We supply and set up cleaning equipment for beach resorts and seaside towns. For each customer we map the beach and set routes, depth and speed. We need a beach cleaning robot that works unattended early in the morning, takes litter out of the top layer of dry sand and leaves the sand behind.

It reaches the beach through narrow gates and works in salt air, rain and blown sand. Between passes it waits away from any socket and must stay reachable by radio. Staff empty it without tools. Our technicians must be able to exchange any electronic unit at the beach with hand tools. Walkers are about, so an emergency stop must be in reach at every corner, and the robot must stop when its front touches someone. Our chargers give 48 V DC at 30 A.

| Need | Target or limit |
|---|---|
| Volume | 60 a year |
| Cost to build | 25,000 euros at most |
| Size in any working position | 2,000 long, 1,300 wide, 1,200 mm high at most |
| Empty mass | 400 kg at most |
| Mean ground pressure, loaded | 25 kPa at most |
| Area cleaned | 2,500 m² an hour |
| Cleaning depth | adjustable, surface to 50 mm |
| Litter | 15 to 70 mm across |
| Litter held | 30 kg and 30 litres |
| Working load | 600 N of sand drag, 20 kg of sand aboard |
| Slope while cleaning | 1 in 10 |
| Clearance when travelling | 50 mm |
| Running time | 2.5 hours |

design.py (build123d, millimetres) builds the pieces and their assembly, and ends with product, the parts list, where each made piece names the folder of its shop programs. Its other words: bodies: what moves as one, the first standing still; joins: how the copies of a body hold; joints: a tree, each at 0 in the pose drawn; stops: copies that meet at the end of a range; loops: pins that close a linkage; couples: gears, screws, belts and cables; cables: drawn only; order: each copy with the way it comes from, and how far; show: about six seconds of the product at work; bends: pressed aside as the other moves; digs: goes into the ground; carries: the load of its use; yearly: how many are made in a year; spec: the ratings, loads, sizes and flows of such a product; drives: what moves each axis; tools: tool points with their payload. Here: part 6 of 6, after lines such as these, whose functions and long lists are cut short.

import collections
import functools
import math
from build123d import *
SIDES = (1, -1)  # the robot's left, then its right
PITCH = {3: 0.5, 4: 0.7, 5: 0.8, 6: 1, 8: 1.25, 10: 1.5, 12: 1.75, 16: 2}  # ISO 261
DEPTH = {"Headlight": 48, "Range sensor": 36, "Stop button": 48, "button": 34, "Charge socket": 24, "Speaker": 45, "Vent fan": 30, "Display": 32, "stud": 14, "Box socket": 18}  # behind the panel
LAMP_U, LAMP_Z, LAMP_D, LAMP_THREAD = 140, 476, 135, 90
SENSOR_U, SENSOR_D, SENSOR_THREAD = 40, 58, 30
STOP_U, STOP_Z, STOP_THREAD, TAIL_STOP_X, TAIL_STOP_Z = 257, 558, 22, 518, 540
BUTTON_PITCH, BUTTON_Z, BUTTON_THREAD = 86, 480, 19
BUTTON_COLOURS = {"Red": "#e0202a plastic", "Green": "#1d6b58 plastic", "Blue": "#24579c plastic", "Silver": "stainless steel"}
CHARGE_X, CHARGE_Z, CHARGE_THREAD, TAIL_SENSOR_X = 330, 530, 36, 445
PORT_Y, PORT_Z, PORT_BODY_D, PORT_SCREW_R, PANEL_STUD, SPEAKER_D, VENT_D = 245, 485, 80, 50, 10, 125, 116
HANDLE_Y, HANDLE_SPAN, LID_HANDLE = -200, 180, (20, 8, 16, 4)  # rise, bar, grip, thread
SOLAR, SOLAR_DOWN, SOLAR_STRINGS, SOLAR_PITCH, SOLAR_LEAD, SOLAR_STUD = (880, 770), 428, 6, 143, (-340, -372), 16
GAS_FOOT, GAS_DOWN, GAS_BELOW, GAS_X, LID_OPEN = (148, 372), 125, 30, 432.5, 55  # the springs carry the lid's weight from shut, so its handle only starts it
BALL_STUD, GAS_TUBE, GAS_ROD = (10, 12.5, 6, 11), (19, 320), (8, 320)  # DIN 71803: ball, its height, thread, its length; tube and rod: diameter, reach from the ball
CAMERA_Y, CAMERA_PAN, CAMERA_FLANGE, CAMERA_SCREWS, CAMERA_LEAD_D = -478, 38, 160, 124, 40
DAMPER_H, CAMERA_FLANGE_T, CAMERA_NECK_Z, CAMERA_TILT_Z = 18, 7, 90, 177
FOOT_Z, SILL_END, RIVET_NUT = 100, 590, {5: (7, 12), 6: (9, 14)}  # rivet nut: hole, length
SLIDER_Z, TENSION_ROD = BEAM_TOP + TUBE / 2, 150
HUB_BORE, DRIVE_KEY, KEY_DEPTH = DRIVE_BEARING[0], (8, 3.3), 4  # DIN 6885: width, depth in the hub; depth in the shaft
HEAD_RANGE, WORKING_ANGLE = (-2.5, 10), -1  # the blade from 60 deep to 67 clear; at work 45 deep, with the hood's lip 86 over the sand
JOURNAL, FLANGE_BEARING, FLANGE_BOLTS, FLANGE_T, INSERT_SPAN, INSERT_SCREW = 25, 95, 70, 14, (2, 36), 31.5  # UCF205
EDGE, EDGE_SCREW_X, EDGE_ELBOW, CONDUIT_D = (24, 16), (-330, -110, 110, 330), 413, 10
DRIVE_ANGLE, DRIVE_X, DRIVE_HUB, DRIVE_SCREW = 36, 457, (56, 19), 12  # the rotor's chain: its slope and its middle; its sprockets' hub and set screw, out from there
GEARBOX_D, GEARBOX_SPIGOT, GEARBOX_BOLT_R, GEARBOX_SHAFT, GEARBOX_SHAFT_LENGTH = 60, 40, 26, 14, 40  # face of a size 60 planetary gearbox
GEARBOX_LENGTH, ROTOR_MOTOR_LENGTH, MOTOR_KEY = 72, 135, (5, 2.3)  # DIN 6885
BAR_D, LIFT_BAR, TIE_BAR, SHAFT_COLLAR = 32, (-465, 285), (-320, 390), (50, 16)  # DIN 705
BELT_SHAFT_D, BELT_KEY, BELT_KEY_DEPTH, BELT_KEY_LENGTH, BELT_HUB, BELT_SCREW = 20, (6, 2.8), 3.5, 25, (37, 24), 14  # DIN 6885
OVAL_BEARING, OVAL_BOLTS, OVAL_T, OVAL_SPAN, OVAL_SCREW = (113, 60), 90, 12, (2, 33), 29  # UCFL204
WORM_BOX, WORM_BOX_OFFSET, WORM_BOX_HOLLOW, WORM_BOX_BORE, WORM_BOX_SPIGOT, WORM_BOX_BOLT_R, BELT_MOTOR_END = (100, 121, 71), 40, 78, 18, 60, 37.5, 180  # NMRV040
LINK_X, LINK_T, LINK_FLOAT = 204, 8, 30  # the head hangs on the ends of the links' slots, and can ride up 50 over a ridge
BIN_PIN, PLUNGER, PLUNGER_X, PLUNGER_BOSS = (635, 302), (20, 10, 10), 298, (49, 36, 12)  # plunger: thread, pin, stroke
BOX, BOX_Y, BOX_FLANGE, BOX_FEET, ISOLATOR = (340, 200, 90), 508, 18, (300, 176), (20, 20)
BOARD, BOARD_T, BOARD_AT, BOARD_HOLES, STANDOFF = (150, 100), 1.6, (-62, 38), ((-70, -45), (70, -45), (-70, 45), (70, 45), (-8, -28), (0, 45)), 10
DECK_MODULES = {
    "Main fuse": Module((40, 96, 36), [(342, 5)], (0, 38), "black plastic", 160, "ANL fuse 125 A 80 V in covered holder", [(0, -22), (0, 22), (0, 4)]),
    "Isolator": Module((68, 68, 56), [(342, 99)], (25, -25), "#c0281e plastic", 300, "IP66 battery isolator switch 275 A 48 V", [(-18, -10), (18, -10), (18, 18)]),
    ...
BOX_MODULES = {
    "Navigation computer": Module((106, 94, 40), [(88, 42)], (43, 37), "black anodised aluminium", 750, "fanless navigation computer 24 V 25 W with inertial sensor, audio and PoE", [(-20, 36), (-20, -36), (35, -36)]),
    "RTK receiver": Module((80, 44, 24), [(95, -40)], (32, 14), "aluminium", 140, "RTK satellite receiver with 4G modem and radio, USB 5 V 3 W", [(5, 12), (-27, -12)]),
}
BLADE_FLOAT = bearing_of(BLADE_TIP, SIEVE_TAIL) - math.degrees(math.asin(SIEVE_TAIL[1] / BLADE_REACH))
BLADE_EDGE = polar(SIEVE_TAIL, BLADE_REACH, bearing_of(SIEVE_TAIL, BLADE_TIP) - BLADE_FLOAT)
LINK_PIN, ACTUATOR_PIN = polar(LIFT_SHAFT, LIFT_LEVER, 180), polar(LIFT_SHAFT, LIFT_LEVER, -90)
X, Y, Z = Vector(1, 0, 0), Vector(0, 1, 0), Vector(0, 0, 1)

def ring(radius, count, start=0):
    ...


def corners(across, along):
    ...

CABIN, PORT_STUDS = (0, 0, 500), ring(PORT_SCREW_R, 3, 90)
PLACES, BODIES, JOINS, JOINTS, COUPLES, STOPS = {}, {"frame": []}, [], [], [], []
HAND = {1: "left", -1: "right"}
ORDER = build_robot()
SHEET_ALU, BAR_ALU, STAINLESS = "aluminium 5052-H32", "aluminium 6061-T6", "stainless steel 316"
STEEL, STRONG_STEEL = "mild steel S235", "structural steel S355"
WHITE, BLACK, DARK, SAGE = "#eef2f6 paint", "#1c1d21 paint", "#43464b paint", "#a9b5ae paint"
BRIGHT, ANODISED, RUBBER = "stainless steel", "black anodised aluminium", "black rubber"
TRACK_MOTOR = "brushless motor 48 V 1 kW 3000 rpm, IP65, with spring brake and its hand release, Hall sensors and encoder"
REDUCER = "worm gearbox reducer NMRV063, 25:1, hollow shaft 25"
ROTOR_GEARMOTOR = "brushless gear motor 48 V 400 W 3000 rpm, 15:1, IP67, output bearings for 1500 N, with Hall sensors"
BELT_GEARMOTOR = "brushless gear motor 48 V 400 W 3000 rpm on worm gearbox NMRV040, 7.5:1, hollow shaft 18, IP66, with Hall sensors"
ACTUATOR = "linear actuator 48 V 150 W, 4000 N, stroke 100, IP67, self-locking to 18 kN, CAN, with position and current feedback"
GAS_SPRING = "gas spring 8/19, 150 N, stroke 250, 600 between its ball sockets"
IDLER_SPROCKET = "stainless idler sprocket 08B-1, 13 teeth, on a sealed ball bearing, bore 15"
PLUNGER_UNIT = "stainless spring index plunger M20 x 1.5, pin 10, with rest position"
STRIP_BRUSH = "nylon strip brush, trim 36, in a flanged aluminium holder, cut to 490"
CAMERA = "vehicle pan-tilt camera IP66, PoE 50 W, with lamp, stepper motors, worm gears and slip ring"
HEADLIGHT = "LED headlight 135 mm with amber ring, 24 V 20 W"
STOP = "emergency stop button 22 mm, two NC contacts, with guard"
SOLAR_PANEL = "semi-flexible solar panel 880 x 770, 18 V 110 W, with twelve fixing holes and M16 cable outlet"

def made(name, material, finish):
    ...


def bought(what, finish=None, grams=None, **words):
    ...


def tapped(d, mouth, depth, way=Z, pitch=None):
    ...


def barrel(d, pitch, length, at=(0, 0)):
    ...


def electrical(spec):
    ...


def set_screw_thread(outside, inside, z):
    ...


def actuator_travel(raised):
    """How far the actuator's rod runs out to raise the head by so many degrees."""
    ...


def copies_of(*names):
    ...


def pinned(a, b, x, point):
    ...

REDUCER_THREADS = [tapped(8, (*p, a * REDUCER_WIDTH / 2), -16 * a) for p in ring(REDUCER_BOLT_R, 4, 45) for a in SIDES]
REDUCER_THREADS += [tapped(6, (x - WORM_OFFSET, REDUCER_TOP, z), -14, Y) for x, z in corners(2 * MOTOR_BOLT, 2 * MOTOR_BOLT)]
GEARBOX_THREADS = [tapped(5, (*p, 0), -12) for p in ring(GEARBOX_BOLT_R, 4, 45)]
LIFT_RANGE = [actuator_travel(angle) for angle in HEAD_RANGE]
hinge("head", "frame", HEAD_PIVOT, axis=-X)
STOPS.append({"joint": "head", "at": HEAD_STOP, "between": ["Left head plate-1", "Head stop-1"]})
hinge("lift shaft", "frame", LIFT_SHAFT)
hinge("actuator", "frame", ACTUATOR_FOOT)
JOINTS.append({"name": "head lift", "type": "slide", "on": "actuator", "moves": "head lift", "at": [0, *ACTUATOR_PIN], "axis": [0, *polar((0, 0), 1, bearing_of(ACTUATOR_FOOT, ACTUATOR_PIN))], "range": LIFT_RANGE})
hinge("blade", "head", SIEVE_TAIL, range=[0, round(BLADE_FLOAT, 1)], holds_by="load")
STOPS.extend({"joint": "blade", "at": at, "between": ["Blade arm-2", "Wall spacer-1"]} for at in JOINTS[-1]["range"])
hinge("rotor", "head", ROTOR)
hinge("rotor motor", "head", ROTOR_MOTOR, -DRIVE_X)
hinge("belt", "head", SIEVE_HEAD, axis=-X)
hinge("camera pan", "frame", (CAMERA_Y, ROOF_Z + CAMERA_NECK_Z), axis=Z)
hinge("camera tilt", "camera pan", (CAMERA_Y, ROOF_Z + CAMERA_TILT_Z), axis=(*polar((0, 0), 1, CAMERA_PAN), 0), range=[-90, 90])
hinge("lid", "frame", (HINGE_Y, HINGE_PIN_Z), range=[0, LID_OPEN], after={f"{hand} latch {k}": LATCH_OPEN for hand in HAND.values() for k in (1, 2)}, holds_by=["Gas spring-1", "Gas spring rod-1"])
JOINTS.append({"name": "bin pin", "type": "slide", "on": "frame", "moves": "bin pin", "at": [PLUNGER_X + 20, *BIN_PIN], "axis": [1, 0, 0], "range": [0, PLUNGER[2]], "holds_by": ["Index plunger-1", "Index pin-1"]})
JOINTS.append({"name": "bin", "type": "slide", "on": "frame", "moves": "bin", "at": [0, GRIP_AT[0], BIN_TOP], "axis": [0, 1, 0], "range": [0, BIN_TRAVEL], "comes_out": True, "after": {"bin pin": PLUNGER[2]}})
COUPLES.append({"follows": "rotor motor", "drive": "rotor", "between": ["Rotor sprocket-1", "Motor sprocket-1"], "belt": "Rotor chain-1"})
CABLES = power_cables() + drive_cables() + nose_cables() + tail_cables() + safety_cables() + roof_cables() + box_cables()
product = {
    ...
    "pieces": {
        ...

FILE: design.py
        "Tail land": made("Tail land", SHEET_ALU, WHITE),
        "Nose land": made("Nose land", SHEET_ALU, WHITE),
        "Lamp land": made("Lamp land", SHEET_ALU, WHITE),
        "Chin land": made("Chin land", SHEET_ALU, WHITE),
        "Bin lip": made("Bin lip", SHEET_ALU, WHITE),
        "Bin tail": made("Bin tail", SHEET_ALU, WHITE),
        "Bin catch": made("Bin catch", SHEET_ALU, WHITE),
        "Camera doubler": made("Camera doubler", SHEET_ALU, "aluminium"),
        "Hinge packer": made("Hinge packer", SHEET_ALU, "aluminium"),
        "Display pane": made("Display pane", "acrylic", "#10141f plastic"),
        "Display gasket": made("Display gasket", "rubber EPDM", RUBBER),
        "Chassis plate": made("Chassis plate", STEEL, BLACK),
        "Cross tube": made("Cross tube", STEEL, BLACK),
        "Tail tube": made("Tail tube", STEEL, BLACK),
        "Spine tube": made("Spine tube", STEEL, BLACK),
        "Sill": made("Sill", STEEL, BLACK),
        "Cable tray": made("Cable tray", STEEL, BLACK),
        "Gutter": made("Gutter", STEEL, BLACK),
        "Tow eye": made("Tow eye", STEEL, BLACK),
        "Rail lip": made("Rail lip", STEEL, BLACK),
        "Plunger boss": made("Plunger boss", STEEL, BLACK),
        "Roof bow": made("Roof bow", STEEL, BLACK),
        "Leg": made("Leg", STEEL, BLACK),
        "Left rail": made("Left rail", STEEL, BLACK),
        "Left bin rail": made("Left bin rail", STEEL, BLACK),
        "Left head plate": made("Left head plate", STEEL, DARK),
        "Right rail": made("Right rail", STEEL, BLACK),
        "Right bin rail": made("Right bin rail", STEEL, BLACK),
        "Right head plate": made("Right head plate", STEEL, DARK),
        "Plain lug": made("Plain lug", STEEL, BLACK),
        "Tapped lug": made("Tapped lug", STEEL, BLACK),
        "Track beam": made("Track beam", STEEL, BLACK),
        "Track mount": made("Track mount", STEEL, BLACK),
        "Tension lug": made("Tension lug", STEEL, BLACK),
        "Roller bracket": made("Roller bracket", STEEL, BLACK),
        "Bogie plate": made("Bogie plate", STEEL, BLACK),
        "Idler fork": made("Idler fork", STEEL, BLACK),
        "Idler slider": made("Idler slider", STEEL, BLACK),
        "Idler guide": made("Idler guide", STEEL, BLACK),
        "Road wheel": made("Road wheel", BAR_ALU, ANODISED),
        "Carrier roller": made("Carrier roller", BAR_ALU, ANODISED),
        "Wheel axle": made("Wheel axle", STAINLESS, BRIGHT),
        "Bogie axle": made("Bogie axle", STAINLESS, BRIGHT),
        "Bogie pin": made("Bogie pin", STAINLESS, BRIGHT),
        "Hub cap": made("Hub cap", BAR_ALU, ANODISED),
        "Bogie cap": made("Bogie cap", BAR_ALU, ANODISED),
        "Sprocket": made("Sprocket", "wear steel 450 HB", BLACK),
        "Sprocket hub": made("Sprocket hub", STAINLESS, BRIGHT),
        "Sprocket shaft": made("Sprocket shaft", "alloy steel 42CrMo4", "zinc steel"),
        "Bearing housing": made("Bearing housing", BAR_ALU, ANODISED),
        "End washer": made("End washer", STAINLESS, BRIGHT),
        "Hood bracket": made("Hood bracket", BAR_ALU, ANODISED),
        "Head stop": made("Head stop", STEEL, "zinc steel"),
        "Roof lug": made("Roof lug", STEEL, BLACK),
        "Blade": made("Blade", "wear steel 450 HB", "zinc steel"),
        "Blade carrier": made("Blade carrier", STRONG_STEEL, "zinc steel"),
        "Shear ear": made("Shear ear", STRONG_STEEL, "zinc steel"),
        "Blade arm": made("Blade arm", STRONG_STEEL, "zinc steel"),
        "Apron": made("Apron", STAINLESS, BRIGHT),
        "Apron bar": made("Apron bar", BAR_ALU, ANODISED),
        "Rotor tube": made("Rotor tube", STAINLESS, BRIGHT),
        "Idle stub": made("Idle stub", STAINLESS, BRIGHT),
        "Drive stub": made("Drive stub", STAINLESS, BRIGHT),
        "Rotor disc": made("Rotor disc", STAINLESS, BRIGHT),
        "Motor cup": made("Motor cup", BAR_ALU, ANODISED),
        "Head bar": made("Head bar", STRONG_STEEL, "zinc steel"),
        "Tie bar": made("Tie bar", BAR_ALU, ANODISED),
        "Cross shaft": made("Cross shaft", STAINLESS, BRIGHT),
        "Cross collar": made("Cross collar", STAINLESS, BRIGHT),
        "Centre stay": made("Centre stay", STAINLESS, BRIGHT),
        "Pivot sleeve": made("Pivot sleeve", STAINLESS, BRIGHT),
        "Pivot bush": made("Pivot bush", "phosphor bronze", "bronze"),
        "Left sieve wall": made("Left sieve wall", SHEET_ALU, ANODISED),
        "Right sieve wall": made("Right sieve wall", SHEET_ALU, ANODISED),
        "Wall spacer": made("Wall spacer", BAR_ALU, ANODISED),
        "Sieve tie": made("Sieve tie", BAR_ALU, ANODISED),
        "Runner": made("Runner", SHEET_ALU, ANODISED),
        "Shaker rail": made("Shaker rail", "HDPE", "black plastic"),
        "Chain cover": made("Chain cover", SHEET_ALU, ANODISED),
        "Idler axle": made("Idler axle", STAINLESS, BRIGHT),
        "Idler spacer": made("Idler spacer", STAINLESS, BRIGHT),
        "Belt shaft": made("Belt shaft", STAINLESS, BRIGHT),
        "Lift shaft": made("Lift shaft", STRONG_STEEL, BLACK),
        "Plain lever": made("Plain lever", STEEL, BLACK),
        "Tapped lever": made("Tapped lever", STEEL, BLACK),
        "Lift link": made("Lift link", STAINLESS, BRIGHT),
        "Deck": made("Deck", SHEET_ALU, "aluminium"),
        "Battery strap": made("Battery strap", SHEET_ALU, "aluminium"),
        "Battery chock": made("Battery chock", SHEET_ALU, "aluminium"),
        "Control box": made("Control box", SHEET_ALU, "aluminium"),
        "Box lid": made("Box lid", SHEET_ALU, "aluminium"),
        "Box gasket": made("Box gasket", "rubber EPDM", RUBBER),
        "Controller board": made("Controller board", "FR4", "green plastic"),
        "Rubber track": bought("rubber track 148 x 60 x 40 with aramid cords", RUBBER, 7500, material="rubber NR"),
        "Wheel bearing inner": bought("BEARING 6204"),
        "Wheel bearing outer": bought("BEARING 6204"),
        "Drive bearing inner": bought("ball bearing 6206-2RS", BRIGHT, 70),
        "Drive bearing outer": bought("ball bearing 6206-2RS", BRIGHT, 130),
        "Shaft seal": bought("double-lip shaft seal 40 x 62 x 7", RUBBER, 20, material="rubber NBR"),
        "Circlip": bought("stainless circlip DIN 471 30 x 1.5", BRIGHT, 3),
        "Key 8x7x36": bought("parallel key DIN 6885 8 x 7 x 36", "steel", 15),
        "Key 8x7x20": bought("parallel key DIN 6885 8 x 7 x 20", "steel", 8),
        "Key 6x6x25": bought("stainless parallel key DIN 6885 6 x 6 x 25", BRIGHT, 7),
        "Worm reducer": bought(REDUCER, "#7d8c9c paint", 3600, threads=REDUCER_THREADS),
        "Worm wheel": bought(REDUCER, "bronze", 2000),
        "Worm": bought(REDUCER, "steel", 600),
        "Track motor": bought(TRACK_MOTOR, BLACK, 3900),
        "Track motor rotor": bought(TRACK_MOTOR, "steel", 1400),
        "Rotor gearmotor": bought(ROTOR_GEARMOTOR, BLACK, 2500, threads=GEARBOX_THREADS),
        "Rotor gearmotor shaft": bought(ROTOR_GEARMOTOR, "steel", 250, threads=[tapped(5, (0, 0, GEARBOX_SHAFT_LENGTH), -14)]),
        "Belt gearmotor": bought(BELT_GEARMOTOR, BLACK, 3200, threads=[tapped(6, (*p, 0), -13) for p in ring(WORM_BOX_BOLT_R, 4, 45)]),
        "Belt gearmotor shaft": bought(BELT_GEARMOTOR, "steel", 550),
        "Tine": bought("polyurethane round cord 12 mm, 95 Shore A, cut to 180", "black plastic", 25, material="TPU"),
        "Tine ring": bought("stainless push-on retaining clip for a 12 mm rod", BRIGHT, 1),
        "Flange bearing": bought("flange bearing UCF205, triple lip", "#3d4a47 paint", 650),
        "Flange bearing insert": bought("flange bearing UCF205, triple lip", BRIGHT, 150, threads=set_screw_thread(JOURNAL + 9, JOURNAL / 2, INSERT_SCREW)),
        "Nipple cap": bought("flange bearing UCF205, triple lip", "#2f9e5b plastic", 1),
        "Oval bearing": bought("flange bearing UCFL204, triple lip", "#3d4a47 paint", 330),
        "Oval bearing insert": bought("flange bearing UCFL204, triple lip", BRIGHT, 120, threads=set_screw_thread(BELT_SHAFT_D + 9, BELT_SHAFT_D / 2, OVAL_SCREW)),
        "Rotor sprocket": bought("stainless chain sprocket 06B-2, 24 teeth, bore 25", BRIGHT, 520, threads=set_screw_thread(DRIVE_HUB[0], JOURNAL / 2 + DRIVE_KEY[1], DRIVE_SCREW)),
        "Motor sprocket": bought("stainless chain sprocket 06B-2, 24 teeth, bore 14", BRIGHT, 590, threads=set_screw_thread(DRIVE_HUB[0], GEARBOX_SHAFT / 2 + MOTOR_KEY[1], DRIVE_SCREW)),
        "Rotor chain": bought("stainless roller chain 06B-2, 86 links", BRIGHT, 630),
        "Belt sprocket": bought("stainless chain sprocket 08B-1, 13 teeth, bore 20", BRIGHT, 200, threads=set_screw_thread(BELT_HUB[0], BELT_SHAFT_D / 2 + BELT_KEY[1], BELT_SCREW)),
        "Idler sprocket": bought(IDLER_SPROCKET, BRIGHT, 90),
        "Idler sprocket ring": bought(IDLER_SPROCKET, BRIGHT, 25),
        "Sieve belt": bought("stainless wire mesh conveyor belt, openings 9.5, between two 08B-1 chains 540 apart, 114 links, with 19 rubber cleats 12 high, each over a 5 mm bar", BRIGHT, 8000),
        "Brush holder": bought(STRIP_BRUSH, "aluminium", 160),
        "Brush bristles": bought(STRIP_BRUSH, "black plastic", 30, material="PA6", flexible=True),
        "Shaft collar": bought("shaft collar DIN 705 32 x 50 x 16", BRIGHT, 145, threads=[tapped(8, (SHAFT_COLLAR[0] / 2, 0, SHAFT_COLLAR[1] / 2), (BAR_D - SHAFT_COLLAR[0]) / 2, X)]),
        "Pin bush": bought("polymer flanged bush 12 x 14 x 9", "dark grey plastic", 1, material="acetal (POM)"),
        "Bar bush": bought("polymer flanged bush 32 x 36 x 10", "dark grey plastic", 5, material="acetal (POM)"),
        "Bogie bush": bought("polymer flanged bush 20 x 23 x 6.5", "dark grey plastic", 2, material="acetal (POM)"),
        "Eye bush": bought("polymer sleeve bush 12 x 14 x 24", "dark grey plastic", 2, material="acetal (POM)"),
        "Actuator": bought(ACTUATOR, "dark grey paint", 3000),
        "Actuator rod": bought(ACTUATOR, BRIGHT, 500),
        "Gas spring": bought(GAS_SPRING, BLACK, 270),
        "Gas spring rod": bought(GAS_SPRING, "chrome", 150),
        "Ball stud": bought("stainless ball stud DIN 71803, ball 10, M6", BRIGHT, 9, threads=[barrel(BALL_STUD[2], PITCH[BALL_STUD[2]], BALL_STUD[3])]),
        "Camera damper": bought("rubber damping base for vehicle camera, 160 x 160", BLACK, 700, threads=[tapped(6, (*p, 0), DAMPER_H) for p in corners(CAMERA_SCREWS, CAMERA_SCREWS)]),
        "Camera base": bought(CAMERA, SAGE, 1600),
        "Camera head": bought(CAMERA, SAGE, 2400),
        "Camera pods": bought(CAMERA, SAGE, 2300),
        "Camera lens": bought(CAMERA, "#14161c plastic", 10),
        "Camera lamp": bought(CAMERA, "chrome", 25),
        "Headlight": bought(HEADLIGHT, "#363940 paint", 520, threads=[barrel(LAMP_THREAD, 2, 16)]),
        "Headlight ring": bought(HEADLIGHT, "#f6c177 plastic", 20),
        "Headlight lens": bought(HEADLIGHT, "#f4f7ff plastic", 30),
        "Range sensor": bought("ultrasonic range sensor M30, IP67, 24 V", "black plastic", 110, threads=[barrel(SENSOR_THREAD, 1.5, 16)]),
        "Charge socket": bought("IP67 charging socket 60 V 30 A with cap", "black plastic", 90, threads=[barrel(CHARGE_THREAD, 1.5, 16)]),
        "Stop button": bought(STOP, "#e8d21a plastic", 60, threads=[barrel(STOP_THREAD, 1.5, 16)]),
        "Stop mushroom": bought(STOP, "#b3181e plastic", 8),
        "Red button": bought("IP67 push button 19 mm, 24 V, red", BRIGHT, 25, threads=[barrel(BUTTON_THREAD, 1, 16)]),
        "Red cap": bought("IP67 push button 19 mm, 24 V, red", BUTTON_COLOURS["Red"], 2),
        "Green button": bought("IP67 push button 19 mm, 24 V, green", BRIGHT, 25, threads=[barrel(BUTTON_THREAD, 1, 16)]),
        "Green cap": bought("IP67 push button 19 mm, 24 V, green", BUTTON_COLOURS["Green"], 2),
        "Blue button": bought("IP67 push button 19 mm, 24 V, blue", BRIGHT, 25, threads=[barrel(BUTTON_THREAD, 1, 16)]),
        "Blue cap": bought("IP67 push button 19 mm, 24 V, blue", BUTTON_COLOURS["Blue"], 2),
        "Silver button": bought("IP67 latching push button 19 mm, 24 V, silver", BRIGHT, 25, threads=[barrel(BUTTON_THREAD, 1, 16)]),
        "Silver cap": bought("IP67 latching push button 19 mm, 24 V, silver", BUTTON_COLOURS["Silver"], 2),
        "Ring nut M12": bought("panel nut M12 x 1", BRIGHT, 5, threads=[tapped(12, (0, 0, 0), 4, pitch=1)]),
        "Ring nut M16": bought("panel nut M16 x 1.5", BRIGHT, 7, threads=[tapped(16, (0, 0, 0), 4, pitch=1.5)]),
        "Ring nut M19": bought("panel nut M19 x 1", BRIGHT, 8, threads=[tapped(19, (0, 0, 0), 4, pitch=1)]),
        "Ring nut M22": bought("panel nut M22 x 1.5", BRIGHT, 9, threads=[tapped(22, (0, 0, 0), 4, pitch=1.5)]),
        "Ring nut M30": bought("panel nut M30 x 1.5", BRIGHT, 12, threads=[tapped(30, (0, 0, 0), 4, pitch=1.5)]),
        "Ring nut M36": bought("panel nut M36 x 1.5", BRIGHT, 14, threads=[tapped(36, (0, 0, 0), 4, pitch=1.5)]),
        "Ring nut M90": bought("panel nut M90 x 2", BRIGHT, 36, threads=[tapped(90, (0, 0, 0), 4, pitch=2)]),
        "Speaker": bought("marine loudspeaker 4 inch, 10 W, 8 ohm", "black plastic", 380, threads=[barrel(4, PITCH[4], PANEL_STUD, p) for p in PORT_STUDS]),
        "Vent fan": bought("louvred filter fan 80 mm, 24 V 2 W", "#eef2f6 plastic", 160, threads=[barrel(4, PITCH[4], PANEL_STUD, p) for p in PORT_STUDS]),
        "Display": bought("IP65 LED matrix display 452 x 94, 24 V 20 W, RS-485", "black plastic", 900),
        "Solar panel": bought(SOLAR_PANEL, "#dfe4ea plastic", 1400, threads=[barrel(SOLAR_STUD, 1.5, DEPTH["stud"], SOLAR_LEAD)]),
        "Solar cells": bought(SOLAR_PANEL, "#39445e plastic", 130),
        "Fin antenna": bought("shark-fin antenna, GNSS and 4G", "#f2f4f6 plastic", 220, threads=[barrel(12, 1, DEPTH["stud"])]),
        "Microphone": bought("weatherproof microphone on stud", "black plastic", 120, threads=[barrel(6, 1, DEPTH["stud"])]),
        "Puck antenna": bought("puck antenna on M6 stud, with a seal in its foot", "black plastic", 40, threads=[barrel(6, 1, DEPTH["stud"])]),
        "Handle": bought("pull handle, 180 centres, with grip", "black plastic", 90, threads=[tapped(4, (s * HANDLE_SPAN / 2, 0, 0), 10) for s in SIDES]),
        "Bin handle": bought("pull handle, 180 centres, 50 clear, M8, for 1000 N", "black plastic", 210, threads=[tapped(8, (s * HANDLE_SPAN / 2, 0, 0), 20) for s in SIDES]),
        "Bin grip": bought("recessed stainless case grip 140 x 64", BRIGHT, 190),
        "Hinge leaf": bought("stainless butt hinge 88 x 48", BRIGHT, 50),
        "Hinge flap": bought("stainless butt hinge 88 x 48", BRIGHT, 40),
        "Latch base": bought("adjustable stainless over-centre toggle latch", BRIGHT, 18),
        "Latch lever": bought("adjustable stainless over-centre toggle latch", BRIGHT, 22),
        "Latch keeper": bought("keeper for toggle latch", BRIGHT, 4),
        "Safety edge": bought("pressure-sensitive safety edge 24 x 16 on its rail, 8k2", "#22262b plastic", 380, threads=[tapped(4, (x, 0, 0), 8) for x in EDGE_SCREW_X]),
        "Index plunger": bought(PLUNGER_UNIT, BRIGHT, 110, threads=[barrel(PLUNGER[0], 1.5, -PLUNGER_BOSS[2])]),
        "Index pin": bought(PLUNGER_UNIT, "black plastic", 55),
        "Rim seal": bought("soft self-adhesive EPDM foam strip 19 x 6, 10 kPa", RUBBER, 90, material="foam"),
        "Bulkhead seal": bought("clip-on EPDM edge trim with foam bulb, for 3 mm sheet", RUBBER, 60, material="foam"),
        "Battery": bought("IP65 LiFePO4 battery 48 V 100 Ah with protection circuit and thermistor", "#23272e paint", 42000),
        "Battery pad": bought("self-adhesive EPDM foam strip 40 x 6", RUBBER, 10, material="foam"),
        "Main fuse": electrical(DECK_MODULES["Main fuse"]),
        "Isolator": electrical(DECK_MODULES["Isolator"]),
        "Contactor": electrical(DECK_MODULES["Contactor"]),
        "Precharge resistor": electrical(DECK_MODULES["Precharge resistor"]),
        "Distribution block": electrical(DECK_MODULES["Distribution block"]),
        "Track driver": electrical(DECK_MODULES["Track driver"]),
        "Aux driver": electrical(DECK_MODULES["Aux driver"]),
        "Converter": electrical(DECK_MODULES["Converter"]),
        "Solar controller": electrical(DECK_MODULES["Solar controller"]),
        "Charge breaker": electrical(DECK_MODULES["Charge breaker"]),
        "Junction box": electrical(DECK_MODULES["Junction box"]),
        "Navigation computer": electrical(BOX_MODULES["Navigation computer"]),
        "RTK receiver": electrical(BOX_MODULES["RTK receiver"]),
        "Safety relay": electrical(DECK_MODULES["Safety relay"]),
        "Roof grommet": bought("slit sealing grommet for a 20 mm hole and four leads of 2.8, IP66", RUBBER, 4, material="rubber EPDM"),
        "Grommet": bought("rubber grommet for a 60 mm hole", RUBBER, 14, material="rubber EPDM"),
        "Box isolator": bought("rubber-metal mount 20 x 20, M5 both ends", RUBBER, 16, threads=[tapped(5, (0, 0, 0), 6), tapped(5, (0, 0, ISOLATOR[1]), -6)]),
        "Box socket": bought("IP67 panel socket M16, each keyed differently", "black plastic", 20, threads=[barrel(16, 1.5, 16)]),
        "Coax socket": bought("IP67 TNC bulkhead adapter", BRIGHT, 18, threads=[barrel(12, 1, 16)]),
        "Breather": bought("IP67 membrane breather M12", "grey plastic", 4, threads=[barrel(12, 1, 16)]),
        "Standoff M3x10": bought("blind self-clinching standoff M3 x 10", BRIGHT, 1, threads=[tapped(3, (0, 0, STANDOFF), -6)]),
        "Sealing washer M4": bought("sealing washer M4", RUBBER, 0.05, material="rubber EPDM"),
        "Sealing washer M5": bought("sealing washer M5", RUBBER, 0.08, material="rubber EPDM"),
        "Sealing washer M12": bought("sealing washer M12", RUBBER, 0.13, material="rubber EPDM"),
        "Sealing washer M16": bought("sealing washer M16", RUBBER, 0.17, material="rubber EPDM"),
        "Rivet nut M5": bought("knurled stainless rivet nut M5, flush head", BRIGHT, 1.4, threads=[tapped(5, (0, 0, -RIVET_NUT[5][1]), RIVET_NUT[5][1] / 2)]),
        "Rivet nut M6": bought("knurled stainless rivet nut M6, flush head", BRIGHT, 3.2, threads=[tapped(6, (0, 0, -RIVET_NUT[6][1]), RIVET_NUT[6][1] / 2)]),
        "Clinch nut M4": bought("CLINCH M4"),
        "Shoulder screw 12x10": bought("stainless shoulder screw ISO 7379 12 x 10, with locking patch", BRIGHT, 36, threads=[barrel(10, 1.5, 16)]),
        "Shoulder screw 12x35": bought("stainless shoulder screw ISO 7379 12 x 35, with locking patch", BRIGHT, 58, threads=[barrel(10, 1.5, 16)]),
        "Flange bolt M12x25": bought("stainless flange bolt DIN 6921 M12 x 25, with locking patch", BRIGHT, 45, threads=[barrel(12, 1.75, 25)]),
        "Flange bolt M12x35": bought("stainless flange bolt DIN 6921 M12 x 35, with locking patch", BRIGHT, 53, threads=[barrel(12, 1.75, 35)]),
        "Tension rod": bought(f"ROD M16x{TENSION_ROD}"),
        "Button screw M3x6": bought("ISO7380 M3x6", BRIGHT),
        "Button screw M4x8": bought("ISO7380 M4x8", BRIGHT),
        "Button screw M4x10": bought("ISO7380 M4x10", BRIGHT),
        "Button screw M4x16": bought("ISO7380 M4x16", BRIGHT),
        "Button screw M5x8": bought("ISO7380 M5x8", BRIGHT),
        "Button screw M5x10": bought("ISO7380 M5x10", BRIGHT),
        "Button screw M5x12": bought("ISO7380 M5x12", BRIGHT),
        "Button screw M5x16": bought("ISO7380 M5x16", BRIGHT),
        "Button screw M5x25": bought("ISO7380 M5x25", BRIGHT),
        "Button screw M6x10": bought("ISO7380 M6x10", BRIGHT),
        "Button screw M6x12": bought("ISO7380 M6x12", BRIGHT),
        "Button screw M6x16": bought("ISO7380 M6x16", BRIGHT),
        "Button screw M6x20": bought("ISO7380 M6x20", BRIGHT),
        "Button screw M8x20": bought("ISO7380 M8x20", BRIGHT),
        "Button screw M10x25": bought("ISO7380 M10x25", BRIGHT),
        "Cap screw M6x12": bought("ISO4762 M6x12", BRIGHT),
        "Cap screw M6x20": bought("ISO4762 M6x20", BRIGHT),
        "Cap screw M8x25": bought("ISO4762 M8x25", BRIGHT),
        "Cap screw M8x30": bought("ISO4762 M8x30", BRIGHT),
        "Countersunk screw M6x16": bought("ISO10642 M6x16", BRIGHT),
        "Washer screw M6x16": bought("stainless cap screw M6 x 16 with captive washer", BRIGHT, 7, threads=[barrel(6, PITCH[6], 16)]),
        "Hex bolt M6x60": bought("ISO4017 M6x60", BRIGHT),
        "Hex bolt M10x35": bought("ISO4017 M10x35", BRIGHT),
        "Shear bolt": bought("shear bolt: hexagon bolt M4 x 20, class 4.6, zinc flake", "zinc steel", 2.5, threads=[barrel(4, PITCH[4], 20)]),
        "Set screw M6x6": bought("ISO4026 M6x6", BRIGHT),
        "Set screw M6x16": bought("ISO4026 M6x16", BRIGHT),
        "Set screw M8x10": bought("ISO4026 M8x10", BRIGHT),
        "Rivet 3x4": bought("RIVET 3x4", BRIGHT),
        "Nut M6": bought("ISO4032 M6", BRIGHT),
        "Nut M12": bought("ISO4032 M12", BRIGHT),
        "Nut M16": bought("ISO4032 M16", BRIGHT),
        "Lock nut M4": bought("ISO10511 M4", BRIGHT),
        "Lock nut M5": bought("ISO10511 M5", BRIGHT),
        "Lock nut M6": bought("ISO10511 M6", BRIGHT),
        "Lock nut M10": bought("ISO10511 M10", BRIGHT),
    },
    "bodies": BODIES,
    "joins": JOINS,
    "joints": JOINTS,
    "couples": COUPLES,
    "stops": STOPS,
    "loops": [
        pinned("head lift", "lift shaft", 0, ACTUATOR_PIN),
        *[pinned(f"{HAND[s]} link", "lift shaft", s * (LINK_X + LINK_T / 2), LINK_PIN) for s in SIDES],  # at the end of its slot, where the head's weight keeps it
        *[pinned(f"{HAND[s]} gas rod", "frame", s * GAS_X, GAS_FOOT) for s in SIDES],
    ],
    "drives": [
        *[{"joint": f"{HAND[s]} track", "by": [f"Track motor-{k}", f"Track motor rotor-{k}"], "rated": 64, "peak": 150, "speed": 720, "brake": True} for k, s in enumerate(SIDES, 1)],
        {"joint": "head lift", "by": ["Actuator-1", "Actuator rod-1"], "rated": 4000, "peak": 4800, "speed": 18, "brake": True},
        {"joint": "rotor", "by": ["Rotor gearmotor-1", "Rotor gearmotor shaft-1"], "rated": 18, "peak": 44, "speed": 1200},
        {"joint": "belt", "by": ["Belt gearmotor-1", "Belt gearmotor shaft-1"], "rated": 8, "peak": 20, "speed": 2400},
        {"joint": "camera pan", "by": ["Camera base-1", "Camera head-1"], "rated": 2, "peak": 3, "speed": 60, "brake": True},
        {"joint": "camera tilt", "by": ["Camera head-1", "Camera pods-1"], "rated": 2, "peak": 3, "speed": 40, "brake": True},
    ],
    "tools": [{"on": "Blade-1", "at": [0, *BLADE_EDGE], "payload_kg": 20}],  # the sand on blade and belt
    "carries": [{"on": ["Bin-1"], "newtons": 300}],
    "digs": copies_of("Blade", "Blade carrier", "Blade arm", "Apron", "Tine"),
    "bends": [["Brush bristles-1", "Sieve belt-1"]],
    "cables": CABLES,
    "order": ORDER,
    "show": [
        {"move": {"camera pan": -CAMERA_PAN, "camera tilt": 20, "head lift": LIFT_RANGE[1], "blade": round(BLADE_FLOAT, 1)}, "seconds": 1.2},
        {"move": {"head lift": 0, "rotor": 360, "belt": 720}, "seconds": 1.2},
        {"move": {"left track": 540, "right track": 540, "head lift": actuator_travel(WORKING_ANGLE), "rotor": 1800, "belt": 3600, "camera pan": -90}, "seconds": 2.6, "steady": True},
        {"move": {"left track": 720, "right track": 360, "head lift": LIFT_RANGE[1], "camera pan": 0, "camera tilt": 0}, "seconds": 1.2},
    ],
    "spec": {
        "grams": 300000, "volts": 48, "watts": 1500, "run_hours": 2.5,
        "loads": [{"on": "Blade-1", "newtons": 600, "way": [0, 1, 0], "at": [0, *BLADE_EDGE]}],  # the sand's drag
    },
}
